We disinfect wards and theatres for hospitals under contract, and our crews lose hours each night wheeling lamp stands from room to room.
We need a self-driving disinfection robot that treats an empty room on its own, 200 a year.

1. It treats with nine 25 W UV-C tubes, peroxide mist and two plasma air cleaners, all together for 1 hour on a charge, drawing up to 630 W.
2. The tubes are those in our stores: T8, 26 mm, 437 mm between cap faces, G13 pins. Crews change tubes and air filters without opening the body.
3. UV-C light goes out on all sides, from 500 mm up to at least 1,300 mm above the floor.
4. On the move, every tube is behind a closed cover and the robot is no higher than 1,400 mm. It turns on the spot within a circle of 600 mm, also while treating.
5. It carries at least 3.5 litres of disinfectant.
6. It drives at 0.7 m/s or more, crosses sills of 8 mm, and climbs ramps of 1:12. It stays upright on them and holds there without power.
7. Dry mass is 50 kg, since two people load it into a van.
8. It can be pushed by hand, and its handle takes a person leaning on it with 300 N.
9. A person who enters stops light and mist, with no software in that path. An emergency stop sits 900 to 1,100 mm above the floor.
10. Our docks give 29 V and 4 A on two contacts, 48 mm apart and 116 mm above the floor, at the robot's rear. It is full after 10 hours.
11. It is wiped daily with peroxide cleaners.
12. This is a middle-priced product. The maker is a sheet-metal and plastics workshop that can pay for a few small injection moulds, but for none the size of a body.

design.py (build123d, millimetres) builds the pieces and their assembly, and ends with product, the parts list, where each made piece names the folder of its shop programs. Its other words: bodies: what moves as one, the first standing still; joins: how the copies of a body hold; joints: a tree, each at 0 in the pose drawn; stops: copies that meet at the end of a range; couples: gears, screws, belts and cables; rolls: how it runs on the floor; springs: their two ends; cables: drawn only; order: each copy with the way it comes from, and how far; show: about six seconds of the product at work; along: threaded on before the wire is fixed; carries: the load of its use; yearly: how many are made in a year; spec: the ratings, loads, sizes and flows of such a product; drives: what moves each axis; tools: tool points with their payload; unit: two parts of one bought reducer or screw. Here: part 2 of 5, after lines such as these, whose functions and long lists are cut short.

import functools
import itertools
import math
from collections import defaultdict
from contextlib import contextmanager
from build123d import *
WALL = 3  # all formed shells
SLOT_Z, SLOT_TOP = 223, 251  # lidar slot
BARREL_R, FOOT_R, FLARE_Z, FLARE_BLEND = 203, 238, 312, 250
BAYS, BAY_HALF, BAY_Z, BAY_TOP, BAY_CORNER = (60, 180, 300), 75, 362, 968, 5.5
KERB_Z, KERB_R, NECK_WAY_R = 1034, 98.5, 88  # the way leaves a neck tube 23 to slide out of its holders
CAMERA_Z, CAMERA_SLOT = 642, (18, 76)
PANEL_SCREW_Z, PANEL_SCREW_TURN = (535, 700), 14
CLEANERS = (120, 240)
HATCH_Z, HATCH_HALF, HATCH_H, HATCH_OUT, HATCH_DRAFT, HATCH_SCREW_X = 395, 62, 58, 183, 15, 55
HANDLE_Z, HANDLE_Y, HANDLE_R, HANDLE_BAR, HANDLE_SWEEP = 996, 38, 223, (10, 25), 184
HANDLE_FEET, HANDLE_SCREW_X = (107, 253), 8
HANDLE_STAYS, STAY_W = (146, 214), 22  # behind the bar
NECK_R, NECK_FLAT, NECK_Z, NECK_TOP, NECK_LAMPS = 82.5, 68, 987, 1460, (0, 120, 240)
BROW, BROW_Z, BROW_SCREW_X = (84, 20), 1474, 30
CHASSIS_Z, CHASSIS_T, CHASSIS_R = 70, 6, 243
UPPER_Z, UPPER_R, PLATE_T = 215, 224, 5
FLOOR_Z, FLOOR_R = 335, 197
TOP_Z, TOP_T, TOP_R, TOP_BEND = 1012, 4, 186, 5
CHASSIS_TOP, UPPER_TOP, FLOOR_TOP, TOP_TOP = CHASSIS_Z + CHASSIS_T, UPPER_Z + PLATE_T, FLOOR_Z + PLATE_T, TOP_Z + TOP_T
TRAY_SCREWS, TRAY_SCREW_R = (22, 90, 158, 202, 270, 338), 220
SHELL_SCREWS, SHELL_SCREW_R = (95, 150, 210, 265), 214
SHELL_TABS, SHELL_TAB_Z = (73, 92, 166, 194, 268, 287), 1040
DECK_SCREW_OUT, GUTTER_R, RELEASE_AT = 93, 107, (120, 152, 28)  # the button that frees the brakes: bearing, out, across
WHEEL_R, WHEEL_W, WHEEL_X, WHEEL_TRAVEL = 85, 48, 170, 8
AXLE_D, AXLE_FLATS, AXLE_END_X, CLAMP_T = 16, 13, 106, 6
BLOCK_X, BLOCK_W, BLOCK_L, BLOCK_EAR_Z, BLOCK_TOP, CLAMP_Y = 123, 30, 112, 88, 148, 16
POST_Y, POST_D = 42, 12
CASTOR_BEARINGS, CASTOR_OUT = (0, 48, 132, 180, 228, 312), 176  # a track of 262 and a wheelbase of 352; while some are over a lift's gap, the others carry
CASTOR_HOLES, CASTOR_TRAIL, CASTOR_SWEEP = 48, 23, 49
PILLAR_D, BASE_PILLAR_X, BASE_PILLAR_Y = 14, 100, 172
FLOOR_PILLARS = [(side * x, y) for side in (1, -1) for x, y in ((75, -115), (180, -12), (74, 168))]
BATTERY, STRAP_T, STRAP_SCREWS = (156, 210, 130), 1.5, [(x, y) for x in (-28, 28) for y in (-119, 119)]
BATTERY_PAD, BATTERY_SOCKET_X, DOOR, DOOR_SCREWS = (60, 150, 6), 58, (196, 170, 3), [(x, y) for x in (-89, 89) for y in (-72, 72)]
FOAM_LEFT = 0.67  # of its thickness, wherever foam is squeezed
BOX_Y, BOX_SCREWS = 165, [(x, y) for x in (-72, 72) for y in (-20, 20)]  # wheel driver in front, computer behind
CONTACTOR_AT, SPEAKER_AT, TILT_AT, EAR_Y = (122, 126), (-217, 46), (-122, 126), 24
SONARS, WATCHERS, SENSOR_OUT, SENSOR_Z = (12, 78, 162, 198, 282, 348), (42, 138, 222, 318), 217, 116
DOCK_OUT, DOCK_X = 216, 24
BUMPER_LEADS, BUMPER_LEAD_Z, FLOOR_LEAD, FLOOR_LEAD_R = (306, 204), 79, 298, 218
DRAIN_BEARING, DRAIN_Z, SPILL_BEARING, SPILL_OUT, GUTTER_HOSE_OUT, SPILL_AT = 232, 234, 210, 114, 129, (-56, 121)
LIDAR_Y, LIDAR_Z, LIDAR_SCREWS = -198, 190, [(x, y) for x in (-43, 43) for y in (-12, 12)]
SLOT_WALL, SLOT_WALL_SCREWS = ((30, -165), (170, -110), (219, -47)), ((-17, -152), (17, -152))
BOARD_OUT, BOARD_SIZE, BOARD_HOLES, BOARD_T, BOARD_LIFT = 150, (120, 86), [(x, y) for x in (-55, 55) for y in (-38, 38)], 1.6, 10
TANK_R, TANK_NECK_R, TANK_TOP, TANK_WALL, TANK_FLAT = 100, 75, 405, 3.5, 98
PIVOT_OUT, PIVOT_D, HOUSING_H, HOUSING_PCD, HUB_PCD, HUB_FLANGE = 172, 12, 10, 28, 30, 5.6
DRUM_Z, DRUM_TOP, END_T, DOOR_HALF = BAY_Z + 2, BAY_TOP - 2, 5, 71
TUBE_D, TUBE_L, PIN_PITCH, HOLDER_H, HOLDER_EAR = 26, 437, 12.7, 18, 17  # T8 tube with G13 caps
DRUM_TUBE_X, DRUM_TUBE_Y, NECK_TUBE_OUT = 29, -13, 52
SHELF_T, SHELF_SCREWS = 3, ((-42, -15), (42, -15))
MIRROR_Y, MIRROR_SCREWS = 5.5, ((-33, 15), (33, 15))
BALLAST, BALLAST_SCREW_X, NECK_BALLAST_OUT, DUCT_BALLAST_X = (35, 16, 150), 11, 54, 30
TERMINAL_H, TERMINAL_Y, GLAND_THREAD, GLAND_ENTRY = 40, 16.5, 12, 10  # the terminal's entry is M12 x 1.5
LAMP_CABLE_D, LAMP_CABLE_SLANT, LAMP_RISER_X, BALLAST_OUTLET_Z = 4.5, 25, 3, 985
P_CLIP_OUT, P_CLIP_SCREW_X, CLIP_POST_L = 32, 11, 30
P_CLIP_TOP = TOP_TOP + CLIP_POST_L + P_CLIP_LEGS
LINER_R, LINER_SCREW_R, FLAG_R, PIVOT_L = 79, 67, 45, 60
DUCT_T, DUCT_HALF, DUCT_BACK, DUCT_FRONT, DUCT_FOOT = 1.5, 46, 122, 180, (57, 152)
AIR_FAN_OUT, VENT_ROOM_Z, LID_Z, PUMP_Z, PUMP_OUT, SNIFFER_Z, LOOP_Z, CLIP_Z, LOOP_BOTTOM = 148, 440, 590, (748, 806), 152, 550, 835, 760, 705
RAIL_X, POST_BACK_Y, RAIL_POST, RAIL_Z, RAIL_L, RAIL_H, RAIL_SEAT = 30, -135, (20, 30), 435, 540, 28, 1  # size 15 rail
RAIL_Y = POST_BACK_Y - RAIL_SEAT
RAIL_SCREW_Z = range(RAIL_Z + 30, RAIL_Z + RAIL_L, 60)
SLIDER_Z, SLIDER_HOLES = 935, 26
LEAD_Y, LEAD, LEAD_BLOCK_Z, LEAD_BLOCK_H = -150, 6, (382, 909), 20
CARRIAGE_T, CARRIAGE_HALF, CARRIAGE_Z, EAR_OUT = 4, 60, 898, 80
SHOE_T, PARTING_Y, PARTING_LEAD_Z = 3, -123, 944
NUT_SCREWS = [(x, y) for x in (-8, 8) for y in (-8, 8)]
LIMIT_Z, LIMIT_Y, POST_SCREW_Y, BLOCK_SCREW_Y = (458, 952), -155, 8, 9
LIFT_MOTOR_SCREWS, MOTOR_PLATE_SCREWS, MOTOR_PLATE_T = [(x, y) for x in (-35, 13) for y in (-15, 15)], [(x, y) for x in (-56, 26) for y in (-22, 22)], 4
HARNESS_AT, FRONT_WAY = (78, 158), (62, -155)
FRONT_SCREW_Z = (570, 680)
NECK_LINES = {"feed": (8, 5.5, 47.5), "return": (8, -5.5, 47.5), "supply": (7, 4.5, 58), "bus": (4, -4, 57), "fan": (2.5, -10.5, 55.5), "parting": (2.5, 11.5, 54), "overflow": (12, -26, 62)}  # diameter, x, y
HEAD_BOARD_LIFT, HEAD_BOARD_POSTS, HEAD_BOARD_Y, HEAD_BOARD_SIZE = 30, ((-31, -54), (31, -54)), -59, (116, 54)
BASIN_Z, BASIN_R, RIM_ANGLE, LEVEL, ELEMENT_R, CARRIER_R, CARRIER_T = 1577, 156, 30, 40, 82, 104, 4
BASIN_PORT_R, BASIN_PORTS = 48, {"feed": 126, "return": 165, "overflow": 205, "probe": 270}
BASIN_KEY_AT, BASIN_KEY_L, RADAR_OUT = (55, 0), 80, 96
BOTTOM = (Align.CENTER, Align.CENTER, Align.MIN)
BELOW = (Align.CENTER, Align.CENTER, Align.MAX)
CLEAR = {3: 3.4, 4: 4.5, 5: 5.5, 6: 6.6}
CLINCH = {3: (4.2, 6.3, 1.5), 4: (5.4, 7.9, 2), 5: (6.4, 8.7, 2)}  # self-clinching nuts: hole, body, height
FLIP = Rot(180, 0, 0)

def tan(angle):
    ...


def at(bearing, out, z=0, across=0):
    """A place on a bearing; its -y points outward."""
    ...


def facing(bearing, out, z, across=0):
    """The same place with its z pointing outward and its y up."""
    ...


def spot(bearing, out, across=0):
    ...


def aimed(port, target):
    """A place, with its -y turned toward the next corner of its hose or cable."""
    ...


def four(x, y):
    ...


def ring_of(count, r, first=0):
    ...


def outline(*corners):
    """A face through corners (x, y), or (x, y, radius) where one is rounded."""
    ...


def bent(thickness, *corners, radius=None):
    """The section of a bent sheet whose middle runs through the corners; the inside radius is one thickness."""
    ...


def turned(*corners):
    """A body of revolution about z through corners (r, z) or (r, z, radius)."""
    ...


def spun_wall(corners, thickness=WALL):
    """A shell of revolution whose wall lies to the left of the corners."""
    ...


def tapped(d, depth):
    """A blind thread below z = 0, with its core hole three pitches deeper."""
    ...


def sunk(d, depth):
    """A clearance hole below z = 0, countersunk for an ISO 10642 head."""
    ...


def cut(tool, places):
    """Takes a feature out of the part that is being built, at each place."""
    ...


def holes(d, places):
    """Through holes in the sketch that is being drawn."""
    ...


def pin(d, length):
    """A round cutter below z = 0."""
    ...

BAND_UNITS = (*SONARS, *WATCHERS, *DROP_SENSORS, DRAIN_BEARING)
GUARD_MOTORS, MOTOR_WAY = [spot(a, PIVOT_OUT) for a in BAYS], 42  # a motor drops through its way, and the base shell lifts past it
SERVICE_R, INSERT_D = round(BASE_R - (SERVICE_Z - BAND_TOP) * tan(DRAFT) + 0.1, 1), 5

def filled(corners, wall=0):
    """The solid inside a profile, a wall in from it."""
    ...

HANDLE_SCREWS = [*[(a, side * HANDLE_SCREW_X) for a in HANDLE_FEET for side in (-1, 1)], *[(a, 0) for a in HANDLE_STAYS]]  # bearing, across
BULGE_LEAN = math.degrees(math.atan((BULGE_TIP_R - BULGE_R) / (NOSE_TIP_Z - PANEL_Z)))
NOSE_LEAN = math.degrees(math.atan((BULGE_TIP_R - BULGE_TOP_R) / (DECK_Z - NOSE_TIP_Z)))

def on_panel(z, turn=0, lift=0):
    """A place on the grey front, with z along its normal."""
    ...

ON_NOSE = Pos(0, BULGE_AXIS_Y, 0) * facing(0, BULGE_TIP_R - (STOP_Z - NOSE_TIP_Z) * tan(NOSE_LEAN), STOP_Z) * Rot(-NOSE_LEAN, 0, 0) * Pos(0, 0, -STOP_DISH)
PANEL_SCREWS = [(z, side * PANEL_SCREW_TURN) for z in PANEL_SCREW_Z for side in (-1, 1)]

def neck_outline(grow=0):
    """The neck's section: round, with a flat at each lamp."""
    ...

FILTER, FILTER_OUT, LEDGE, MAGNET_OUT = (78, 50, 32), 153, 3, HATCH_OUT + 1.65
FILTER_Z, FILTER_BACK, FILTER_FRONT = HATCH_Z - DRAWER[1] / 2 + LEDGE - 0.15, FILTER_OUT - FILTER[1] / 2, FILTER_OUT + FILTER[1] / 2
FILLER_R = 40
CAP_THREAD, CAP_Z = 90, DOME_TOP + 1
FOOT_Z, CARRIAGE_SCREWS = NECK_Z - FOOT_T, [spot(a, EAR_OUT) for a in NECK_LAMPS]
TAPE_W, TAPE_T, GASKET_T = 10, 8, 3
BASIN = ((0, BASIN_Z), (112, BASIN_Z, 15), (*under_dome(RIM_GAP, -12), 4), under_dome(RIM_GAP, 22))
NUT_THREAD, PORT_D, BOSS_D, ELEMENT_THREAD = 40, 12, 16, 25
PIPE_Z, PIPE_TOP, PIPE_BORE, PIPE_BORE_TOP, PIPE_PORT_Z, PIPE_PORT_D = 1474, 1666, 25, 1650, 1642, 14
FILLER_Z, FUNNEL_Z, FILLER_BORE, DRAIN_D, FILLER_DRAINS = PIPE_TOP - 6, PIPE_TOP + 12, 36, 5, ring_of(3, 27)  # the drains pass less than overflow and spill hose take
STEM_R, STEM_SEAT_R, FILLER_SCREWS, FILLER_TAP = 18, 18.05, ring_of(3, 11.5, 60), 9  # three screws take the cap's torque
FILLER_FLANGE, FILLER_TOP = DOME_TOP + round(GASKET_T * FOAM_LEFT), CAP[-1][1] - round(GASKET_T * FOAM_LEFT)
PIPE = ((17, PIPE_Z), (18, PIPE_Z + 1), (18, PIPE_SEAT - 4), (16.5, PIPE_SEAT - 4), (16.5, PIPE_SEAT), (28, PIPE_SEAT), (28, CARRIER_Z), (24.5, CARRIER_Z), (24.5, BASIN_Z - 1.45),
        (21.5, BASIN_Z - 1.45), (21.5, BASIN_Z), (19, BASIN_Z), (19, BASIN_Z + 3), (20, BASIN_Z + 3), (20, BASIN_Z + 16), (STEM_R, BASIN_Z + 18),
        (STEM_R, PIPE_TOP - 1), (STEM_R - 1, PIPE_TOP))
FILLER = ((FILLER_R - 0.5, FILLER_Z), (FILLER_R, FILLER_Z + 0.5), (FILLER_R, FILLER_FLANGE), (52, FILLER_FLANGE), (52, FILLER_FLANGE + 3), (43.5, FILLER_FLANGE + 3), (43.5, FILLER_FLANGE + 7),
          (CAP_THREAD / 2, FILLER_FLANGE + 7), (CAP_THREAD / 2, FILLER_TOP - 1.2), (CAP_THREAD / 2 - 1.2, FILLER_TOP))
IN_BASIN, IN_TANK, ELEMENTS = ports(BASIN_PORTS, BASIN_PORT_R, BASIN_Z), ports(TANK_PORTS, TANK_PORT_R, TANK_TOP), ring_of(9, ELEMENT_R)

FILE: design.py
def port_size(name):
    return BOSS_D if name == "probe" else PORT_D


def make_basin():
    with BuildPart() as basin:
        add(spun_wall(BASIN))
        with BuildSketch(Plane.XY.offset(BASIN_Z)):
            Circle(BASIN_R)
            holes(NUT_THREAD + 0.5, [(0, 0)])
            holes(ELEMENT_THREAD + 0.5, ELEMENTS)
            for name, a in BASIN_PORTS.items():
                holes(port_size(name), [spot(a, BASIN_PORT_R)])
        extrude(amount=80, mode=Mode.INTERSECT)
    return basin.part


def make_basin_carrier():
    """Takes the liquid's weight and the gasket's push off the basin's floor, which would creep."""
    with BuildPart() as carrier:
        with BuildSketch():
            Circle(CARRIER_R)
            Circle(PIPE[7][0] + 0.25, mode=Mode.SUBTRACT)
            holes(ELEMENT_THREAD + 0.5, ELEMENTS)
            for name, a in BASIN_PORTS.items():
                holes(port_size(name) + 10, [spot(a, BASIN_PORT_R)])
            holes(9.6, [BASIN_KEY_AT])  # a standoff clocks the basin
            holes(3, [spot(a, RADAR_OUT) for a in BAYS])  # M3
        extrude(amount=CARRIER_T)
    return carrier.part


def washer(outside, bore, height):
    with BuildPart() as ring:
        with BuildSketch():
            Circle(outside / 2)
            Circle(bore / 2, mode=Mode.SUBTRACT)
        extrude(amount=height)
    return ring.part


FILLER_GASKET, CAP_LINER = (104, 2 * FILLER_R + 2, GASKET_T), (CAP_THREAD - 2, 2 * FILLER_BORE - 2, GASKET_T)  # outside, bore, thickness


def make_filler_gasket():
    return washer(*FILLER_GASKET)


def make_cap_liner():
    return washer(*CAP_LINER)


def make_stand_pipe():
    """Carries the basin and ties the head together; the fan's air leaves it above the liquid."""
    with BuildPart() as pipe:
        revolve(Plane.XZ * outline((PIPE_BORE / 2, PIPE_Z), *PIPE, (0, PIPE_TOP), (0, PIPE_BORE_TOP + PIPE_BORE / 2 / tan(59)), (PIPE_BORE / 2, PIPE_BORE_TOP)), Axis.Z)
        cut(pin(PIPE_PORT_D, 40), [facing(a, 20, PIPE_PORT_Z) for a in (0, 90)])
        cut(tapped(4, FILLER_TAP), [(*p, PIPE_TOP) for p in FILLER_SCREWS])
    return pipe.part


def make_filler_neck():
    with BuildPart() as neck:
        revolve(Plane.XZ * outline((0, PIPE_TOP), (STEM_SEAT_R, PIPE_TOP), (STEM_SEAT_R, FILLER_Z), *FILLER, (FILLER_BORE, FILLER_TOP), (FILLER_BORE, FUNNEL_Z), (0, FUNNEL_Z)), Axis.Z)
        for d, places in ((DRAIN_D, FILLER_DRAINS), (CLEAR[4], FILLER_SCREWS)):
            cut(pin(d, FUNNEL_Z - FILLER_Z), [(*p, FUNNEL_Z) for p in places])
    return neck.part


TANK_COLLAR = (184, 160, 10)
SHOULDER_Z = FLOOR_Z - TANK_COLLAR[2] * FOAM_LEFT
TANK = ((0, UPPER_TOP), (TANK_R, UPPER_TOP, 10), (TANK_R, SHOULDER_Z, 8), (TANK_NECK_R, SHOULDER_Z, 5), (TANK_NECK_R, TANK_TOP, 10), (0, TANK_TOP))


TANK_DRAIN = facing(180, TANK_FLAT, DRAIN_Z)


def tank_body(wall=0):
    """The tank as one solid, a wall in from its skin, with a flat for the drain."""
    with BuildPart() as body:
        add(filled(TANK, wall))
        split(bisect_by=Plane.XZ.offset(wall - TANK_FLAT))
    return body.part


def make_tank():  # 4 litres; the bay floor centres its neck
    with BuildPart() as tank:
        add(tank_body())
        add(tank_body(TANK_WALL), mode=Mode.SUBTRACT)
        for name, port in IN_TANK.items():
            cut(pin(port_size(name), 6), [port])
        cut(pin(PORT_D, 6), [TANK_DRAIN])
    return tank.part


def make_tank_collar():  # squeezed between the tank's shoulder and the bay floor
    return washer(*TANK_COLLAR)


# ---------------------------------------------------------------- chassis and wheel springs
CASTOR_SCREWS = four(CASTOR_HOLES / 2, CASTOR_HOLES / 2)
POSTS, BASE_PILLARS = four(BLOCK_X, POST_Y), four(BASE_PILLAR_X, BASE_PILLAR_Y)
SENSOR_PEG = 17
EAR_SCREWS = [(x, y + side * EAR_Y) for x, y in (CONTACTOR_AT, SPEAKER_AT, TILT_AT) for side in (-1, 1)]
CASTOR_HOLE_PLACES = [spot(a, CASTOR_OUT - y, x) for a in CASTOR_BEARINGS for x, y in CASTOR_SCREWS]
WELL_X = AXLE_END_X - 16  # as a wheel drops, the leads at its axle's end sink into the well


def make_chassis_plate():
    with BuildPart() as plate:
        with BuildSketch(Plane.XY.offset(CHASSIS_Z)):
            Circle(CHASSIS_R)
            for side in (-1, 1):  # wheel wells
                well = ((WELL_X, -27, 4), (142, -27, 4), (142, -92, 6), (198, -92, 6), (198, 92, 6), (142, 92, 6), (142, 27, 4), (WELL_X, 27, 4))
                add(outline(*[(side * x, y, r) for x, y, r in well]), mode=Mode.SUBTRACT)
            RectangleRounded(BATTERY[0] + 3, BATTERY[1] + 3, 6, mode=Mode.SUBTRACT)  # the battery comes out downward
            with Locations((BATTERY_SOCKET_X, BATTERY[1] / 2)):
                RectangleRounded(31, 40, 4, mode=Mode.SUBTRACT)
            holes(22, [SPEAKER_AT])
            holes(16, [SPILL_AT])
            holes(10, [spot(FLOOR_LEAD, FLOOR_LEAD_R)])
            holes(CLEAR[6], POSTS + BASE_PILLARS)
            holes(CLEAR[4], [spot(a, SENSOR_OUT + SENSOR_PEG) for a in BAND_UNITS])
            holes(5, CASTOR_HOLE_PLACES + DOOR_SCREWS)  # M5
            holes(4, [*[spot(a, TRAY_SCREW_R) for a in TRAY_SCREWS], *[spot(a, SENSOR_OUT) for a in BAND_UNITS], *EAR_SCREWS, *STRAP_SCREWS,
                      *[(x, side * BOX_Y + y) for side in (-1, 1) for x, y in BOX_SCREWS], (-DOCK_X, DOCK_OUT), (DOCK_X, DOCK_OUT)])  # M4
        extrude(amount=CHASSIS_T)
    return plate.part


def rod(d, length):
    """The outside of a plain turned rod, with lead-ins."""
    return ((d / 2 - 0.5, 0), (d / 2, 0.5), (d / 2, length - 0.5), (d / 2 - 0.5, length))


ROD_THREAD = 14
POST_L, POST_STOP, POST_BAR, POST_PLAY = UPPER_Z - CHASSIS_TOP, BLOCK_TOP + WHEEL_TRAVEL - CHASSIS_TOP, 16, 0.04
SPRING_POST = (*rod(POST_D - POST_PLAY, POST_L)[:2], ((POST_D - POST_PLAY) / 2, POST_STOP), (POST_BAR / 2, POST_STOP), *rod(POST_BAR, POST_L)[2:])
BASE_PILLAR, FLOOR_PILLAR = rod(PILLAR_D, POST_L), rod(PILLAR_D, FLOOR_Z - UPPER_TOP)


def pillar(side):
    with BuildPart() as post:
        revolve(Plane.XZ * outline((0, 0), *side, (0, side[-1][1])), Axis.Z)
        cut(tapped(6, ROD_THREAD), [FLIP, Pos(0, 0, side[-1][1])])
    return post.part


def make_spring_post():
    return pillar(SPRING_POST)


def make_base_pillar():
    return pillar(BASE_PILLAR)


def make_floor_pillar():
    return pillar(FLOOR_PILLAR)


SPRING_WIRE, SPRING_D, SPRING_COILS, SPRING_FREE = 2, 22, 8, 91


def make_wheel_spring():
    return washer(SPRING_D, SPRING_D - 2 * SPRING_WIRE, UPPER_Z - BLOCK_TOP)


STOP_WASHER = (22, POST_D + 0.4, BLOCK_EAR_Z - WHEEL_TRAVEL - CHASSIS_TOP)


def make_stop_washer():
    return washer(*STOP_WASHER)


BUSH_D, BUSH_L, BOSS_L, BOSS_Z, CLAMP_THREAD, SADDLE_L, SADDLE_Z = 14, 20, 48, 0.2 - AXLE_FLATS / 2, 14, 56, 20


def make_axle_block():
    """Built about the axle, which lies in the slot underneath on its two flats; each tower has a bush at both ends."""
    with BuildPart() as block:
        with BuildSketch(Plane.XY.offset(BOSS_Z)):
            RectangleRounded(BLOCK_W, BLOCK_L, 4)
            holes(BUSH_D, [(0, -POST_Y), (0, POST_Y)])
        extrude(amount=BLOCK_TOP - WHEEL_R - BOSS_Z)
        with Locations(*[(0, side * (BOSS_L / 2 + 25), BLOCK_EAR_Z - WHEEL_R) for side in (-1, 1)]):
            Box(40, 50, 20, align=BELOW, mode=Mode.SUBTRACT)
        with Locations((0, 0, SADDLE_Z)):
            Box(40, SADDLE_L, 60, align=BOTTOM, mode=Mode.SUBTRACT)
        with Locations((0, 0, AXLE_FLATS / 2)):
            Box(40, AXLE_D + 0.1, 20, align=BELOW, mode=Mode.SUBTRACT)
        cut(tapped(5, CLAMP_THREAD), [Pos(0, side * CLAMP_Y, BOSS_Z) * FLIP for side in (-1, 1)])
    return block.part


def make_axle_clamp():
    with BuildPart() as clamp:
        with BuildSketch():
            RectangleRounded(BLOCK_W, BOSS_L, 3)
            holes(CLEAR[5], [(0, -CLAMP_Y), (0, CLAMP_Y)])
        extrude(amount=CLAMP_T)
    return clamp.part


def strip(plane, section, low, high):
    """Adds a bent section, drawn on the plane, between two offsets from it."""
    extrude(plane.offset(low) * section, high - low, dir=plane.z_dir)


STRAP_Z = CHASSIS_Z + BATTERY[2] + round(BATTERY_PAD[2] * FOAM_LEFT)


def make_battery_door():
    with BuildPart() as door:
        with BuildSketch():
            RectangleRounded(*DOOR[:2], 8)
            holes(CLEAR[5], DOOR_SCREWS)
        extrude(amount=DOOR[2])
    return door.part


def make_battery_strap():
    half, side, foot, top = BATTERY[1] / 2 + 1.25, BATTERY[0] / 2 + 1.25, CHASSIS_TOP + STRAP_T / 2, STRAP_Z + STRAP_T / 2
    with BuildPart() as strap:
        strip(Plane.YZ, bent(STRAP_T, (-128, foot), (-half, foot), (-half, top), (half, top), (half, foot), (128, foot)), -40, 40)
        strip(Plane.XZ, bent(STRAP_T, (-side, top - 22), (-side, top), (side, top), (side, top - 22)), -30, 30)
        cut(pin(CLEAR[4], 4), [(*p, CHASSIS_TOP + 3) for p in STRAP_SCREWS])
    return strap.part


BOARD_SCREWS = [spot(a, BOARD_OUT + y, x) for a in CLEANERS for x, y in BOARD_HOLES]
REAR_WAY, REAR_SLOT, FRONT_WAYS = (0, 122), (150, 34), ((-42, -113), (42, -113))


def make_upper_plate():
    with BuildPart() as plate:
        with BuildSketch(Plane.XY.offset(UPPER_Z)):
            Circle(UPPER_R)
            with Locations((0, LIDAR_Y - 20)):
                RectangleRounded(54, 96, 3, mode=Mode.SUBTRACT)
            with Locations(REAR_WAY):
                SlotOverall(*REAR_SLOT, mode=Mode.SUBTRACT)
            with Locations(*[at(a, 165) for a in CLEANERS]):  # the cleaners' air leaves under the boards
                RectangleRounded(84, 44, 10, mode=Mode.SUBTRACT)
            holes(140, [(0, 0)])
            holes(MOTOR_WAY, GUARD_MOTORS)
            holes(24, FRONT_WAYS)
            holes(CLEAR[6], FLOOR_PILLARS)
            holes(4, [*[spot(a, SHELL_SCREW_R) for a in SHELL_SCREWS], *SLOT_WALL_SCREWS, *[(x, LIDAR_Y + y) for x, y in LIDAR_SCREWS]])  # M4
            holes(3, BOARD_SCREWS)  # M3
        extrude(amount=PLATE_T)
        cut(sunk(6, PLATE_T), [(*p, UPPER_TOP) for p in POSTS + BASE_PILLARS])
    return plate.part


LIDAR_HOLES = ((-15, 0), (15, 0))


def make_lidar_bracket():
    top, floor = UPPER_Z - 1, LIDAR_Z - 1
    with BuildPart() as bracket:
        strip(Plane.XZ, bent(2, (-52, top), (-30, top), (-30, floor), (30, floor), (30, top), (52, top)), -20, 20)
        cut(pin(CLEAR[4], 4), [(*p, UPPER_Z) for p in LIDAR_SCREWS])
        cut(pin(CLEAR[3], 4), [(*p, LIDAR_Z) for p in LIDAR_HOLES])
    return bracket.part


def make_slot_wall():
    """The dark back of the lidar's slot."""
    y = SLOT_WALL[0][1]
    with BuildPart() as wall:
        strip(Plane.XY, bent(1.5, *[(-x, y) for x, y in SLOT_WALL[::-1]], *SLOT_WALL), SLOT_Z + 3, SLOT_TOP - 0.5)
        strip(Plane.YZ, bent(1.5, (y, SLOT_Z + 15), (y, SLOT_Z + 0.75), (y + 21, SLOT_Z + 0.75)), -24, 24)
        cut(pin(CLEAR[4], 4), [(*p, SLOT_Z + 3) for p in SLOT_WALL_SCREWS])
    return wall.part


# ---------------------------------------------------------------- frame of the barrel
def at_pivots(points):
    return [spot(a, PIVOT_OUT - y, x) for a in BAYS for x, y in points]


HOUSING_SCREWS, HUB_SCREWS, PILOT_D = ring_of(4, HOUSING_PCD / 2, 45), ring_of(3, HUB_PCD / 2, 60), 22
LINER_TABS = (135, 225)
LINER_SCREWS = [spot(a, LINER_SCREW_R) for a in LINER_TABS]
HARNESS_WAYS = [*[spot(a, HARNESS_AT[1], side * HARNESS_AT[0]) for a in CLEANERS for side in (-1, 1)], FRONT_WAY]
SWITCH_SCREWS, SWITCH_WAYS, STOP_POSTS = [[(side * x, y) for side in (-1, 1)] for x, y in ((FLAG_R + 14, 4), (FLAG_R, 24), (FLAG_R, -10))]
DUCT_FEET = [(side * DUCT_FOOT[0], -DUCT_FOOT[1]) for side in (-1, 1)]
DUCT_SCREWS = [spot(a, -y, x) for a in CLEANERS for x, y in DUCT_FEET]
POST_FRONT_Y, POST_CENTRE_Y = POST_BACK_Y - RAIL_POST[1], POST_BACK_Y - RAIL_POST[1] / 2
DOWELS, DOWEL_D, DOWEL_L, DOWEL_DEPTH = [(side * RAIL_X, POST_CENTRE_Y) for side in (-1, 1)], 4, 12, 8
POST_SCREWS = [(x, POST_CENTRE_Y + y) for x, y in four(RAIL_X, POST_SCREW_Y)]
AIR_FAN_SCREWS = four(35.75, 35.75)  # an 80 mm fan's pattern


def make_bay_floor():
    with BuildPart() as plate:
        with BuildSketch(Plane.XY.offset(FLOOR_Z)):
            Circle(FLOOR_R)
            holes(2 * TANK_NECK_R + 4, [(0, 0)])
            with Locations(*[at(a, 152) for a in CLEANERS]):
                RectangleRounded(70, 50, 18, mode=Mode.SUBTRACT)
            holes(22, [*HARNESS_WAYS, (0, LEAD_Y)])
            holes(PILOT_D + 0.2, at_pivots([(0, 0)]))
            holes(CLEAR[3], at_pivots(HOUSING_SCREWS))
            holes(10, at_pivots(SWITCH_WAYS))
            holes(16, [spot(SPILL_BEARING, SPILL_OUT)])
            holes(DOWEL_D + 0.1, DOWELS)
            holes(CLEAR[4], DUCT_SCREWS)
            holes(5, at_pivots(STOP_POSTS))  # M5
            holes(4, [*at_pivots([*LINER_SCREWS, *SWITCH_SCREWS]), *[spot(a, AIR_FAN_OUT + y, x) for a in CLEANERS for x, y in AIR_FAN_SCREWS],
                      *[(x, LEAD_Y + y) for x, y in MOTOR_PLATE_SCREWS]])  # M4
        extrude(amount=PLATE_T)
        cut(sunk(6, PLATE_T), [(*p, FLOOR_TOP) for p in FLOOR_PILLARS])
        cut(sunk(5, PLATE_T), [Pos(*p, FLOOR_Z) * FLIP for p in POST_SCREWS])
    return plate.part


SHELL_TAB_OUT, HANDLE_TAB_OUT, BUTTON_NUT_H, PRONG = 195.3, 199.1, 6, (11.5, 27)
DUCT_BALLASTS = ((CLEANERS[0], -1), (CLEANERS[1], -1), (CLEANERS[1], 1))  # for each guard: the duct that its ballast hangs in, and the side
HANGING_BALLASTS = [at(a, DUCT_FOOT[1], TOP_Z, side * DUCT_BALLAST_X) * Rot(0, 0, 90) * FLIP for a, side in DUCT_BALLASTS]
HANGING_SCREWS = [tuple((p * Pos(x, 0)).position)[:2] for p in HANGING_BALLASTS for x in (-BALLAST_SCREW_X, BALLAST_SCREW_X)]
P_CLIPS = [aimed(at(a, PIVOT_OUT, P_CLIP_TOP), at(duct, DUCT_FOOT[1], 0, side * LAMP_RISER_X)) * Pos(0, -P_CLIP_OUT) * Rot(0, 0, 90 - 90 * side) * FLIP
           for a, (duct, side) in zip(BAYS, DUCT_BALLASTS)]  # each holds a lamp cable just before its pivot, loop down and screw outward
CLIP_POSTS = [tuple((p * Pos(P_CLIP_SCREW_X, 0)).position)[:2] for p in P_CLIPS]

def make_top_plate():
    mid = TOP_Z + TOP_T / 2
    with BuildPart() as plate:
        with BuildSketch(Plane.XY.offset(TOP_Z)):
            Circle(TOP_R - 2)
            with Locations(*at_pivots([(0, 0)])):
                Circle(21)
            with Locations((0, POST_FRONT_Y - 1)):
                Rectangle(300, 60, align=(Align.CENTER, Align.MAX), mode=Mode.SUBTRACT)
            Circle(NECK_WAY_R, mode=Mode.SUBTRACT)
            with Locations(*[at(a, 124) for a in BAYS]):
                RectangleRounded(64, 36, 10, mode=Mode.SUBTRACT)
            holes(22, [spot(a, DUCT_FOOT[1]) for a in CLEANERS])
            holes(16, [spot(SPILL_BEARING, GUTTER_R)])
            holes(10, [spot(*RELEASE_AT)])
            holes(PILOT_D + 0.2, at_pivots([(0, 0)]))
            holes(DOWEL_D + 0.1, DOWELS)
            holes(CLEAR[5], POST_SCREWS + CLIP_POSTS)
            holes(CLEAR[4], at_pivots(LINER_SCREWS) + DUCT_SCREWS)
            holes(CLEAR[3], HANGING_SCREWS)
            holes(4, [spot(a, DECK_SCREW_OUT) for a in NECK_LAMPS])  # M4
            holes(3, at_pivots(HOUSING_SCREWS))  # M3
        extrude(amount=TOP_T)
        for bearings, out, end, half in ((SHELL_TABS, SHELL_TAB_OUT, SHELL_TAB_Z + 8, 7), (HANDLE_FEET + HANDLE_STAYS, HANDLE_TAB_OUT, HANDLE_Z - 13, 18)):
            for a in bearings:
                strip(Plane.YZ.rotated((0, 0, a)), bent(TOP_T, (-178, mid), (TOP_T / 2 - out, mid), (TOP_T / 2 - out, end), radius=TOP_BEND), -half, half)
        _, y, z = (ON_NOSE * Pos(0, -14, -WALL - BUTTON_NUT_H - 0.1 - TOP_T / 2)).position
        for side in (-1, 1):  # a fork behind the stop button's nut takes the blow off the nose
            strip(Plane.YZ, bent(TOP_T, (POST_FRONT_Y, mid), (y + (mid - z) * tan(NOSE_LEAN), mid), (y, z), radius=TOP_BEND), *sorted(side * x for x in PRONG))
        cut(pin(4, 6), [facing(a, SHELL_TAB_OUT + 1, SHELL_TAB_Z) for a in SHELL_TABS])  # M4
        cut(pin(CLINCH[5][0], 6), [facing(a, HANDLE_TAB_OUT + 1, HANDLE_Z, x) for a, x in HANDLE_SCREWS])
    return plate.part


def make_bay_liner():
    """Built about its guard's pivot."""
    r, flat = LINER_R, LINER_R * tan(22.5)
    with BuildPart() as liner:
        strip(Plane.XY, bent(1, (-r, -8), (-r, flat), (-flat, r), (flat, r), (r, flat), (r, -8)), FLOOR_TOP + 2, TOP_Z - 2)
        for a in LINER_TABS:
            for z, up in ((FLOOR_TOP, 1), (TOP_Z, -1)):
                strip(Plane.YZ.rotated((0, 0, a)), bent(1, (-r, z + up * 12), (-r, z + up * 0.5), (20 - r, z + up * 0.5)), -14, 14)
        cut(pin(CLEAR[4], 2), [(*p, FLOOR_TOP + 2) for p in LINER_SCREWS])
        cut(pin(CLINCH[4][0], 2), [(*p, TOP_Z) for p in LINER_SCREWS])
    return liner.part


FILTER_GASKET, SEAT_OUT = ((72, 48), (62, 38), 5), 152  # outside, window, thickness
SEAT_Z, CELL_Z = FILTER_Z - FILTER_GASKET[2] * FOAM_LEFT, FILTER_Z + FILTER[2] + FILTER_GASKET[2] * FOAM_LEFT
CELL_SCREWS, SNIFFER_SCREWS, PUMP_EAR, LID_SCREW = ((-25, 480), (25, 480)), ((-36, SNIFFER_Z), (36, SNIFFER_Z)), 24, (150, LID_Z + 13)
DUCT_WAY_Z, GRIPS, CLIP_X, CLIP_PEG_X, CLIP_PEG = (625, 850), {"supply": (12.7, -24), "bus": (8, -6)}, 41, 29, 4.8  # a grip's hole, and its place across
CLIP_SIDES = {"supply": -1, "bus": 1}  # under its grip a clip turns each lead down the duct's back, out of the neck's way
CELL_H, REED_LEAD_Z, VENT_WALL_OUT, LID_WAY_X, LID_WAY_OUT = 30, 460, 193.8, 20, 160
REED_X = 7  # beside the magnet's axis, where the field runs along the reed


def across(x, out, z):
    """A place on a duct's side wall, with z pointing away from the duct."""
    return Pos(x, -out, z) * Rot(0, math.copysign(90, x), 0)


def make_air_duct():
    """On bearing 0: a channel that is both a column of the frame and an air cleaner's duct."""
    x, back, half_t = DUCT_HALF - DUCT_T / 2, -DUCT_BACK - DUCT_T / 2, DUCT_T / 2
    with BuildPart() as duct:
        for reach, low, high in ((DUCT_FRONT - 2 * DUCT_T, FLOOR_TOP + 2 * DUCT_T, TOP_Z - 2 * DUCT_T), (VENT_WALL_OUT, VENT_ROOM_Z, LID_Z + 8)):
            strip(Plane.XY, bent(DUCT_T, (-x, -reach), (-x, back), (x, back), (x, -reach)), low, high)
        for side in (-1, 1):
            strip(Plane.XY, bent(DUCT_T, (side * x, -165), (side * x, half_t - DUCT_FRONT), (side * 63, half_t - DUCT_FRONT)), HATCH_Z - 14, HATCH_Z + 14)
            for z, up in ((FLOOR_TOP, 1), (TOP_Z, -1)):
                strip(Plane.XZ, bent(DUCT_T, (side * x, z + up * 15), (side * x, z + up * half_t), (side * 65, z + up * half_t)), DUCT_FOOT[1] - 14, DUCT_FOOT[1] + 14)
            cut(pin(CLINCH[4][0], 800), [(side * DUCT_FOOT[0], -DUCT_FOOT[1], TOP_Z)])
            cut(pin(CLINCH[3][0], 4), [facing(0, DUCT_FRONT + 1, HATCH_Z, side * HATCH_SCREW_X)])
            cut(pin(CLIP_PEG, 4), [facing(0, DUCT_BACK + 3, CLIP_Z, side * CLIP_PEG_X)])
            cut(pin(CLEAR[3], 3), [across(side * DUCT_HALF, *LID_SCREW)])
            cut(pin(22, 3), [across(side * DUCT_HALF, 152, z) for z in DUCT_WAY_Z])
        cut(pin(29, 3), [across(DUCT_HALF, PUMP_OUT, z) for z in PUMP_Z])
        cut(pin(CLINCH[3][0], 3), [across(DUCT_HALF, PUMP_OUT, z + ear) for z in PUMP_Z for ear in (-PUMP_EAR, PUMP_EAR)])
        cut(pin(CLINCH[3][0], 4), [facing(0, DUCT_BACK + 3, z, x) for x, z in CELL_SCREWS + SNIFFER_SCREWS])
        cut(pin(12, 4), [facing(0, DUCT_BACK + 3, REED_LEAD_Z)])
        for d, x in GRIPS.values():
            cut(pin(d, 4), [facing(0, DUCT_BACK + 3, LOOP_Z, x)])
    return duct.part


def make_filter_seat():
    """Closes the room over the fan, so that it draws through the filter only, and fills the base with clean air; bedded in sealant all round."""
    back, front, top, half = -DUCT_BACK - 1.5 * DUCT_T, 1 + DUCT_T / 2 - DUCT_FRONT, SEAT_Z - DUCT_T / 2, DUCT_HALF - 2 * DUCT_T
    with BuildPart() as seat:
        strip(Plane.YZ, bent(DUCT_T, (back, FLOOR_TOP + 0.5), (back, top), (front, top), (front, FLOOR_TOP + 0.5)), -half, half)
        with BuildSketch(Plane(at(0, SEAT_OUT, SEAT_Z))):
            RectangleRounded(*FILTER_GASKET[1], 3)
        extrude(amount=-DUCT_T, mode=Mode.SUBTRACT)
    return seat.part


def make_filter_gasket():
    with BuildPart() as gasket:
        with BuildSketch():
            RectangleRounded(*FILTER_GASKET[0], 3)
            RectangleRounded(*FILTER_GASKET[1], 3, mode=Mode.SUBTRACT)
        extrude(amount=FILTER_GASKET[2])
    return gasket.part


def make_vent_floor():
    """Lies on the plasma cell and closes the room behind the vents from below."""
    with BuildPart() as floor:
        with BuildSketch(Plane.XY.offset(CELL_Z + CELL_H)):
            Circle(BARREL_R - WALL - 1)
            with Locations((0, -DUCT_BACK - 2)):
                Rectangle(2 * DUCT_HALF - 2 * DUCT_T - 0.6, 100, align=(Align.CENTER, Align.MAX), mode=Mode.INTERSECT)
            with Locations((0, -DUCT_BACK)):
                RectangleRounded(71, 2 * (DUCT_FRONT - DUCT_BACK - 4), 2, mode=Mode.SUBTRACT)
        extrude(amount=DUCT_T)
    return floor.part


def make_duct_lid():
    x, z = DUCT_HALF - 1.5 * DUCT_T, LID_Z + DUCT_T / 2
    with BuildPart() as lid:
        with BuildSketch(Plane.XY.offset(LID_Z)):
            Circle(BARREL_R - WALL - 1)
            with Locations((0, -DUCT_BACK - 2)):
                Rectangle(2 * DUCT_HALF - 6 * DUCT_T, 100, align=(Align.CENTER, Align.MAX), mode=Mode.INTERSECT)
        extrude(amount=DUCT_T)
        strip(Plane.XZ, bent(DUCT_T, (-x, z + 19), (-x, z), (x, z), (x, z + 19)), LID_SCREW[0] - 20, LID_SCREW[0] + 20)
        cut(pin(CLINCH[3][0], 3), [across(side * DUCT_HALF, *LID_SCREW) * Pos(0, 0, -1) for side in (-1, 1)])
        cut(pin(10, 4), [(x, -LID_WAY_OUT, LID_Z + 3) for x in (-LID_WAY_X, LID_WAY_X)])  # leads of air sensor and plasma cell
    return lid.part


BRACKET_T, CAMERA_SPACER, LEG_GAP = 2, 20, 0.15
CAMERA_BACK_Y, CAMERA_SCREW_Z = POST_FRONT_Y - BRACKET_T - CAMERA_SPACER, (CAMERA_Z - 22.5, CAMERA_Z + 22.5)


def make_front_bracket():
    """Carries the vision sensor, and four legs whose feet lie against the grey front."""
    t, low, high, leg = BRACKET_T, PANEL_SCREW_Z[0] - 12, PANEL_SCREW_Z[1] + 14, 63
    y = POST_FRONT_Y - t / 2
    with BuildPart() as bracket:
        with BuildSketch(Plane(facing(0, -POST_FRONT_Y, 0))):
            with Locations((0, (low + high) / 2)):
                Rectangle(2 * leg - 3 * t, high - low)
            with Locations((-leg, 625), (leg, 625)):
                RectangleRounded(86, 84, 8, mode=Mode.SUBTRACT)
        extrude(amount=t)
        for z, turn in PANEL_SCREWS:
            side, seat = math.copysign(1, turn), on_panel(z, turn, -WALL - t / 2 - LEG_GAP)
            lean = Plane(Pos(0, seat.position.Y, seat.position.Z) * Rot(BULGE_LEAN, 0, 0))
            x, slope = abs(seat.position.X), tan(abs(turn))
            strip(Plane.XY, bent(t, (side * 40, y), (side * leg, y), (side * leg, seat.position.Y + 8)), z - 11, z + 13)
            strip(lean, bent(t, (side * leg, 14), (side * leg, (leg - x) * slope), (side * (x + 8), 8 * slope)), -9, 9)
        cut(pin(CLINCH[3][0], 6), [on_panel(z, turn, -WALL) for z, turn in PANEL_SCREWS])
        cut(pin(CLEAR[4], 10), [facing(0, 5 - POST_FRONT_Y, z, side * RAIL_X) for z in FRONT_SCREW_Z for side in (-1, 1)])
        cut(sunk(3, 6), [facing(0, -POST_FRONT_Y, z) * FLIP for z in CAMERA_SCREW_Z])
    return bracket.part


WIPER_T, WIPER_R = 2, KERB_R - 2


def make_wiper():
    """Spans the gap between deck and neck, and gives way to a finger; at each window a slit flap lets the tube out."""
    with BuildPart() as wiper:
        with BuildSketch():
            Circle(WIPER_R)
            add(neck_outline(0.3), mode=Mode.SUBTRACT)
            with Locations(*[at(a, NECK_FLAT - 2) for a in NECK_LAMPS]):  # the brows pass here
                RectangleRounded(BROW[0] + 2, 15, 2, mode=Mode.SUBTRACT)
            with Locations(*[at(a, 77, 0, side * 15) for a in NECK_LAMPS for side in (-1, 1)]):
                Rectangle(1, 18, mode=Mode.SUBTRACT)
            with Locations(*[at(a, DECK_SCREW_OUT + 5) for a in NECK_LAMPS]):
                SlotOverall(19, 9, rotation=90, mode=Mode.SUBTRACT)
        extrude(amount=WIPER_T)
    return wiper.part


# ---------------------------------------------------------------- neck lift
def rail_seat():
    """On the post's back; the rail lies against one of its edges."""
    with BuildSketch(Plane(facing(180, RAIL_POST[1] / 2, RAIL_Z + RAIL_L / 2, -0.5))) as seat:
        RectangleRounded(16, RAIL_L + 16, 6.5)
    return seat.sketch


def make_rail_post():
    """Built about its own middle."""
    w, d = RAIL_POST
    with BuildPart() as post:
        with Locations((0, 0, FLOOR_TOP)):
            Box(w, d, TOP_Z - FLOOR_TOP, align=BOTTOM)
        cut(tapped(5, 14), [p for y in (-POST_SCREW_Y, POST_SCREW_Y) for p in (Pos(0, y, TOP_Z), Pos(0, y, FLOOR_TOP) * FLIP)])
        extrude(rail_seat(), -RAIL_SEAT, mode=Mode.SUBTRACT)
        cut(pin(DOWEL_D - 2 * TIGHT, DOWEL_DEPTH + 2), [Pos(0, 0, TOP_Z), Pos(0, 0, FLOOR_TOP) * FLIP])
        cut(tapped(4, 12), [*[facing(180, d / 2 - RAIL_SEAT, z) for z in RAIL_SCREW_Z], *[facing(0, d / 2, z) for z in FRONT_SCREW_Z]])
        cut(pin(CLEAR[4], w), [across(w / 2, y, z + LEAD_BLOCK_H / 2) for z in LEAD_BLOCK_Z for y in (-BLOCK_SCREW_Y, BLOCK_SCREW_Y)])
        cut(pin(4, w), [across(w / 2, POST_CENTRE_Y - LIMIT_Y, z) for z in LIMIT_Z])  # M4
    return post.part


TIGHT = 0.01  # bearing seats, M7
SEAT_D, SEAT_H, SCREW_BLOCK_W, BLOCK_THREAD = 22, 7, 2 * RAIL_X - RAIL_POST[0], 7  # 608 bearings


def make_screw_block():
    with BuildPart() as block:
        with BuildSketch():
            RectangleRounded(SCREW_BLOCK_W, RAIL_POST[1], 2)
            Circle(9, mode=Mode.SUBTRACT)
        extrude(amount=LEAD_BLOCK_H)
        cut(pin(SEAT_D - TIGHT, SEAT_H), [Pos(0, 0, LEAD_BLOCK_H), FLIP])
        cut(tapped(4, BLOCK_THREAD), [across(x, y, LEAD_BLOCK_H / 2) for x, y in four(SCREW_BLOCK_W / 2, BLOCK_SCREW_Y)])
    return block.part


SHOE = (SCREW_BLOCK_W - 0.8, 48, 10)  # width, length, its middle behind the screw


def make_nut_shoe():
    """Slides between the rail posts and keeps the nut from turning. The carriage only lies on it, so the head comes down with no more than its own 85 N, and lifts by hand."""
    with BuildPart() as shoe:
        with BuildSketch():
            with Locations((0, SHOE[2])):
                RectangleRounded(*SHOE[:2], 3)
            Circle(6.5, mode=Mode.SUBTRACT)
        extrude(amount=-SHOE_T)
        cut(sunk(3, SHOE_T), NUT_SCREWS)
    return shoe.part


BUFFER_H = 7
BUFFER = (29, 14, BUFFER_H)
BUFFER_WASHER = (24, 13, 2.5)  # ISO 7089 M12; it spreads the push of the nut's narrow nose over the lower buffer


def make_lift_buffer():
    return washer(*BUFFER)


def make_motor_plate():
    with BuildPart() as plate:
        with BuildSketch():
            with Locations((-15, 0)):
                RectangleRounded(98, 56, 5)
            holes(20, [(0, 0)])
            holes(CLEAR[4], MOTOR_PLATE_SCREWS)
        extrude(amount=-MOTOR_PLATE_T)
        cut(sunk(4, MOTOR_PLATE_T), LIFT_MOTOR_SCREWS)
    return plate.part


SLIDER_Y = RAIL_Y + RAIL_H
SLIDER_SCREWS = [(side * RAIL_X + x, SLIDER_Z + z) for side in (-1, 1) for x, z in four(SLIDER_HOLES / 2, SLIDER_HOLES / 2)]


def make_carriage():
    t, reach = CARRIAGE_T, CARRIAGE_SCREWS[1][1] + 10
    x, y, low, top = CARRIAGE_HALF - t / 2, SLIDER_Y + t / 2, CARRIAGE_Z + 2 * t, FOOT_Z - t / 2
    with BuildPart() as carriage:
        strip(Plane.XY, bent(t, (-x, reach), (-x, y + 2 * t), (2 * t - x, y), (x - 2 * t, y), (x, y + 2 * t), (x, reach)), low, FOOT_Z - 2 * t)  # two bends a corner, so that the long cheeks clear the punch
        extrude(Plane.YZ * outline((-85, low), (reach + 4, low), (reach + 4, FOOT_Z - 26)), 80, both=True, mode=Mode.SUBTRACT)  # the cheeks are gussets
        for side in (-1, 1):  # a seat for each of the neck's ears
            strip(Plane.XZ, bent(t, (side * x, top - 4 * t), (side * x, top), (side * 78, top)), -reach, 22 - reach)
        strip(Plane.YZ, bent(t, (y, top - 4 * t), (y, top), (10 - EAR_OUT, top)), -14, 14)
        strip(Plane.YZ, bent(t, (y, low + 3 * t), (y, CARRIAGE_Z + t / 2), (LEAD_Y - 14.5, CARRIAGE_Z + t / 2)), -18, 18)
        cut(pin(CLEAR[4], t + 2), [facing(0, 1 - SLIDER_Y, z, x) for x, z in SLIDER_SCREWS])
        cut(pin(8, t + 2), [facing(0, 1 - SLIDER_Y, PARTING_LEAD_Z)])
        cut(pin(5, t), [(*p, FOOT_Z) for p in CARRIAGE_SCREWS])  # M5
        cut(pin(14, t), [(0, LEAD_Y, CARRIAGE_Z + t)])
        cut(pin(6, t), [(0, PARTING_Y, CARRIAGE_Z + t)])  # M6
    return carriage.part


# ---------------------------------------------------------------- lamp guards, each built about its pivot
END_HALF, SPIGOT_D = DOOR_HALF - 2, 14
SHELF_H = (DRUM_TOP - DRUM_Z - TUBE_L) / 2 - END_T - HOLDER_H
HOLDER_SCREWS = [(side * DRUM_TUBE_X + ear, DRUM_TUBE_Y) for side in (-1, 1) for ear in (-HOLDER_EAR, HOLDER_EAR)]


def make_guard_end():
    """Its outer face lies on z = 0."""
    r = BARREL_R - WALL - 0.05  # the door grows more than the drum, so it lies on 0.5 of elastic glue, drawn as a film
    y = math.sqrt(r * r - END_HALF ** 2) - PIVOT_OUT
    with BuildPart() as end:
        with BuildSketch():
            with BuildLine():
                ThreePointArc((-END_HALF, y), (0, r - PIVOT_OUT), (END_HALF, y))
                ThreePointArc((-END_HALF, -21), (0, -35), (END_HALF, -21))
                Line((-END_HALF, y), (-END_HALF, -21))
                Line((END_HALF, y), (END_HALF, -21))
            make_face()
            holes(SPIGOT_D + 0.2, [(0, 0)])
            holes(5, [(FLAG_R, 0)])  # M5
            holes(4, HUB_SCREWS)  # M4
            holes(3, MIRROR_SCREWS)  # M3
        extrude(amount=END_T)
        cut(sunk(3, END_T), [Pos(*p) * FLIP for p in (*SHELF_SCREWS, (-BALLAST_SCREW_X, TERMINAL_Y), (BALLAST_SCREW_X, TERMINAL_Y))])
    return end.part


MIRROR_WAY_Z = (DRUM_Z + 32, DRUM_TOP - 32)
MIRROR_WAYS = [(x, z) for x in (-DRUM_TUBE_X, DRUM_TUBE_X) for z in MIRROR_WAY_Z]
LAMP_CABLE_WAY, LAMP_CABLE_WAY_D = facing(180, MIRROR_Y + 0.5, MIRROR_WAY_Z[1]), 30  # behind the upper shelf; wide, since the cable passes at a slant and turns in it


def make_guard_mirror():
    low, high = DRUM_Z + END_T, DRUM_TOP - END_T
    with BuildPart() as mirror_sheet:
        strip(Plane.XY, bent(1, (2 - END_HALF, -12), (-47, MIRROR_Y), (47, MIRROR_Y), (END_HALF - 2, -12)), low + 2, high - 2)
        for x, y in MIRROR_SCREWS:
            for z, up in ((low, 1), (high, -1)):
                strip(Plane.YZ, bent(1, (MIRROR_Y, z + up * 10), (MIRROR_Y, z + up * 0.5), (y + 6, z + up * 0.5)), x - 9, x + 9)
        cut(pin(CLEAR[3], 800), [(*p, DRUM_TOP) for p in MIRROR_SCREWS])
        cut(pin(12, 4), [facing(180, MIRROR_Y + 2, z, x) for x, z in MIRROR_WAYS])
        cut(pin(LAMP_CABLE_WAY_D, 4), [LAMP_CABLE_WAY])
    return mirror_sheet.part


def make_lamp_shelf():
    """Stands on an end plate, carries two lamp holders and hides their leads."""
    front, top = DRUM_TUBE_Y - 14 + SHELF_T / 2, SHELF_H - SHELF_T / 2
    with BuildPart() as shelf:
        strip(Plane.YZ, bent(SHELF_T, (-7.5, SHELF_T / 2), (front, SHELF_T / 2), (front, top), (-2, top)), -54, 54)
        cut(pin(3, SHELF_T), [*[(*p, SHELF_T) for p in SHELF_SCREWS], *[(*p, SHELF_H) for p in HOLDER_SCREWS]])  # M3
        cut(pin(8, SHELF_T), [(side * DRUM_TUBE_X, DRUM_TUBE_Y, SHELF_H) for side in (-1, 1)])
    return shelf.part


BEARING_D, BEARING_H, HUB_R, MOTOR_SHAFT, MOTOR_FLAT = 21, 5, 20, 8, 7  # 6801 bearings


def hub_side(length, shank):
    """The outside of a pivot, from the end of its shank at z = -length to the spigot above z = 0."""
    r = PIVOT_D / 2 - 0.015  # slides into its bearing, with retaining compound
    return ((r - 0.5, -length), (r, 0.5 - length), (r, shank - length), (7.3, shank - length), (7.3, -HUB_FLANGE), (HUB_R - 0.5, -HUB_FLANGE), (HUB_R, 0.5 - HUB_FLANGE), (HUB_R, 0),
            (SPIGOT_D / 2, 0), (SPIGOT_D / 2, 2.5), (SPIGOT_D / 2 - 0.5, 3))


GUARD_HUB, GUARD_PIVOT = hub_side(DRUM_Z - FLOOR_TOP, HOUSING_H), hub_side(PIVOT_L, BEARING_H + 1.5)  # the upper bearing floats
HOUSING = ((PILOT_D / 2 - 0.5, -2), (PILOT_D / 2, -1.5), (PILOT_D / 2, 0), (19, 0), (19, HOUSING_H - 0.5), (18.5, HOUSING_H))
HOUSING_BORE = ((BEARING_D / 2 + 0.4, HOUSING_H), ((BEARING_D - TIGHT) / 2, HOUSING_H - 0.4), ((BEARING_D - TIGHT) / 2, HOUSING_H - BEARING_H), (9, HOUSING_H - BEARING_H), (9, -2))


def shaft_section(play=0):
    """The gear motor's shaft with its flat."""
    with BuildSketch() as section:
        Circle(MOTOR_SHAFT / 2 + play)
        with Locations((MOTOR_FLAT - MOTOR_SHAFT / 2 + play, 0)):
            Rectangle(4, 10, align=(Align.MIN, Align.CENTER), mode=Mode.SUBTRACT)
    return section.sketch


def hub(side, bore):
    with BuildPart() as body:
        revolve(Plane.XZ * outline((0, side[0][1]), *side, (0, side[-1][1])), Axis.Z)
        extrude(bore, 60, both=True, mode=Mode.SUBTRACT)
        cut(pin(CLEAR[4], HUB_FLANGE), HUB_SCREWS)
    return body.part


HUB_PLAY, HUB_MOUTH = 0.07, 9.4


def make_guard_hub():
    with BuildPart() as body:
        add(hub(GUARD_HUB, shaft_section(HUB_PLAY)))
        with Locations((0, 0, GUARD_HUB[0][1])):  # lead-in for the motor's shaft
            Cone(HUB_MOUTH / 2, 0, HUB_MOUTH / 2, align=BOTTOM, mode=Mode.SUBTRACT)
    return body.part


def make_guard_pivot():  # hollow for the lamps' lead
    with BuildSketch() as bore:
        Circle(4)
    return hub(GUARD_PIVOT, bore.sketch)


def make_bearing_housing():
    with BuildPart() as housing:
        revolve(Plane.XZ * outline(*HOUSING, *HOUSING_BORE), Axis.Z)
        cut(pin(CLEAR[3], HOUSING_H), [(*p, HOUSING_H) for p in HOUSING_SCREWS])
    return housing.part


# ---------------------------------------------------------------- circuit boards
HEAD_BOARD_HOLES, HEAD_BOARD_T = [(x, y - HEAD_BOARD_Y) for x, y in HEAD_BOARD_POSTS], 2.4  # thick, since it stands on two posts only


def bare_board(size, screws, thickness=BOARD_T):
    with BuildPart() as board:
        with BuildSketch():
            Rectangle(*size)
            holes(3.2, screws)
        extrude(amount=thickness)
    return board.part


POWER_PLUGS = {"battery": (38, -28), "dock": (14, 28), "computer": (-6, 30), "logic": (-26, 38.5), "release": (-19, 30), "button": (-32, 30), "stop": (-44, 30),
               "contactor": (38, 20), "wheels": (12, -32), "neck": (-8, -30), "control": (-28, -30), "coil": (-55, -22), "brakes": (-55, -4)}
CONTROL_PLUGS = {"supply": (-42, -34), "logic": (-54, -22), "computer": (-54, -7), "neck": (-54, 8), "band": (-54, 22), "air sensor": (54, -22), "tank": (54, -8), "floor": (54, 8), "bumpers": (54, 24), "tilt": (-46, 31),
                 **{f"motor {k}": (-36 + 24 * k, 36) for k in range(4)}, **{f"switches {k}": (-36 + 24 * k, 27) for k in range(4)},
                 **{f"lamps {k}": (20 + 11 * k, -35) for k in range(3)}, **{f"cleaner {k}": (-26 + 11 * k, -36) for k in range(2)}, **{f"pump {k}": (-4 + 10 * k, -36) for k in range(2)}}
HEAD_PLUGS = {"supply": (44, 14), "bus": (-50, 6), "level": (0, 13), "fan": (-18, 20), "light": (-50, -20), "ballast 0": (43, -7), "ballast 1": (-44, 20), "mist 0": (22, -20), "mist 1": (-28, -20),
              "people": (2, -22), "parting": (18, 3)}


def make_power_board():
    return bare_board(BOARD_SIZE, BOARD_HOLES)


def make_control_board():
    return bare_board(BOARD_SIZE, BOARD_HOLES)


def make_head_board():
    return bare_board(HEAD_BOARD_SIZE, HEAD_BOARD_HOLES, HEAD_BOARD_T)


# ---------------------------------------------------------------- bought units, to their catalogue sizes unless the outside has them
def block(size, centre=(0, 0, 0), round_by=0):
    """Adds a box, with rounded upright edges."""
    with BuildSketch(Plane.XY.offset(centre[2] - size[2] / 2)) as plan:
        with Locations(centre[:2]):
            RectangleRounded(size[0], size[1], round_by) if round_by else Rectangle(*size[:2])
    extrude(plan.sketch, size[2])


def hexagon(across_flats, low, high, mode=Mode.ADD):
    with BuildSketch(Plane.XY.offset(low)) as plan:
        RegularPolygon(across_flats / 2, 6, major_radius=False)
    extrude(plan.sketch, high - low, mode=mode)


HEADS = {"Cap": ("ISO4762", {3: (5.5, 3, 2.5), 4: (7, 4, 3), 5: (8.5, 5, 4), 6: (10, 6, 5)}),  # standard; head diameter, height, key
         "Button": ("ISO7380", {3: (5.7, 1.65, 2), 4: (7.6, 2.2, 2.5), 5: (9.5, 2.75, 3), 6: (10.5, 3.3, 4)}),
         "Countersunk": ("ISO10642", {3: (6.72, 1.86, 2), 4: (8.96, 2.48, 2.5), 5: (11.2, 3.1, 3), 6: (13.44, 3.72, 4)})}


def make_screw(kind, d, length):
    across_head, high, key = HEADS[kind][1][d]
    r, rim = d / 2, across_head / 2
    head = {"Cap": ((r, 0), (rim, 0), (rim, 0.9 * high), (rim - 0.1 * high, high), (0, high)),
            "Button": ((r, 0), (rim, 0), (rim, 0.2 * high), (0.8 * rim, 0.65 * high), (0.62 * key, high), (0, high)),
            "Countersunk": ((r, -high), (rim, 0), (0, 0))}[kind]
    top = head[-1][1]
    with BuildPart() as screw:
        revolve(Plane.XZ * outline((0, -length), (0.8 * r, -length), (r, 0.2 * r - length), *head), Axis.Z)
        hexagon(key, top - 0.55 * high, top, Mode.SUBTRACT)
    return screw.part


def make_set_screw(length):
    with BuildPart() as screw:
        revolve(Plane.XZ * outline((0, -length), (1.25, -length), (2, 0.75 - length), (2, 0), (0, 0)), Axis.Z)
        hexagon(2, -2, 0, Mode.SUBTRACT)
    return screw.part


def make_dowel():
    return turned((0, 0), (1.6, 0), (DOWEL_D / 2, 0.4), (DOWEL_D / 2, DOWEL_L - 0.4), (1.6, DOWEL_L), (0, DOWEL_L))


def make_flanged_insert():
    return turned((1.5, -WALL), (INSERT_D / 2 - 0.3, -WALL), (INSERT_D / 2 + 0.04, 0.5 - WALL), (INSERT_D / 2 + 0.04, 0), (4, 0), (4, 1), (1.5, 1))


def make_screw_nut():
    with BuildPart() as nut:
        hexagon(13, 0, 6.8)
        add(turned((0, 6.8), (6.1, 6.8), (5.2, LOCK_NUT_H), (0, LOCK_NUT_H)))
        Hole(4)
    return nut.part


def make_lock_nut(thread, across_flats, high):
    with BuildPart() as nut:
        hexagon(across_flats, 0, high)
        Hole(thread / 2)
    return nut.part


FLAG_L, STOP_POST_L, LOCK_NUT_H = 15, 20, 9.2


def make_standoff(length, stud, d=3):
    with BuildPart() as standoff:
        hexagon({3: 5.5, 5: 8}[d], 0, length)
        add(pin(d, stud))
        cut(pin(d, 6), [(0, 0, length)])
    return standoff.part


def make_clip_post():
    with BuildPart() as post:
        hexagon(8, 0, CLIP_POST_L)
        Hole(5 / 2)  # M5
    return post.part


def make_clinch_nut(d):
    shank, body, high = CLINCH[d]
    return turned((d / 2, -0.9), (shank / 2, -0.9), (shank / 2, 0), (body / 2, 0), (body / 2, high), (d / 2, high))


def make_magnet():
    return turned((0, 0), (3, 0), (3, 3), (0, 3))


def make_cable_bush(d, length):
    return turned((d / 2 - 1, -length), (d / 2 - 0.4, -length), (d / 2, 0.4 - length), (d / 2, 0), (d / 2 + 1.2, 0), (d / 2 + 1.2, 1), (d / 2 - 1, 1, 0.8))


def barbed(r, length):
    """A shank that snaps into a duct's wall, from its tip up to z = 0."""
    return (r - 0.6, -length), (r + 0.4, -DUCT_T - 0.6), (r + 0.4, -DUCT_T - 0.1), (r - 0.1, -DUCT_T - 0.1), (r - 0.1, 0)


def make_cable_grip(line):
    bore, r = NECK_LINES[line][0] / 2, GRIPS[line][0] / 2
    return turned((bore, -7), *barbed(r, 7), (r + 1, 0), (r + 1, 2.5, 0.8), (bore, 2.5))


def make_push_clip(line):
    """A P-clip on a push-in peg; the hose or lead runs along y."""
    r = NECK_LINES[line][0] / 2
    with BuildPart() as clip:
        block((CLIP_X - CLIP_PEG_X + 6, 10, 1.5), ((CLIP_X - CLIP_PEG_X) / 2 - 3, 0, 0.75))
        add(turned((0, -5), *barbed(CLIP_PEG / 2, 5), (0, 0)))
        with Locations((0, 0, -5)):
            Box(8, 1.4, 5, align=BOTTOM, mode=Mode.SUBTRACT)
        add(Pos(CLIP_X - CLIP_PEG_X, 5, r + 1.2) * Rot(90, 0, 0) * washer(2 * r + 2.2, 2 * r, 10))
        cut(pin(2 * r, 10), [Pos(CLIP_X - CLIP_PEG_X, -5, r + 1.2) * Rot(90, 0, 0)])
    return clip.part


P_CLIP_W, P_CLIP_END, P_CLIP_BEND = 12, 17, 1.5
P_CLIP_WIDE, P_CLIP_LIP, P_CLIP_RUN, P_CLIP_ARC = 14.4, 0.8, 3.2, 268
CLIP_WASHER = (10, 5.3, 1)  # outside, bore, thickness
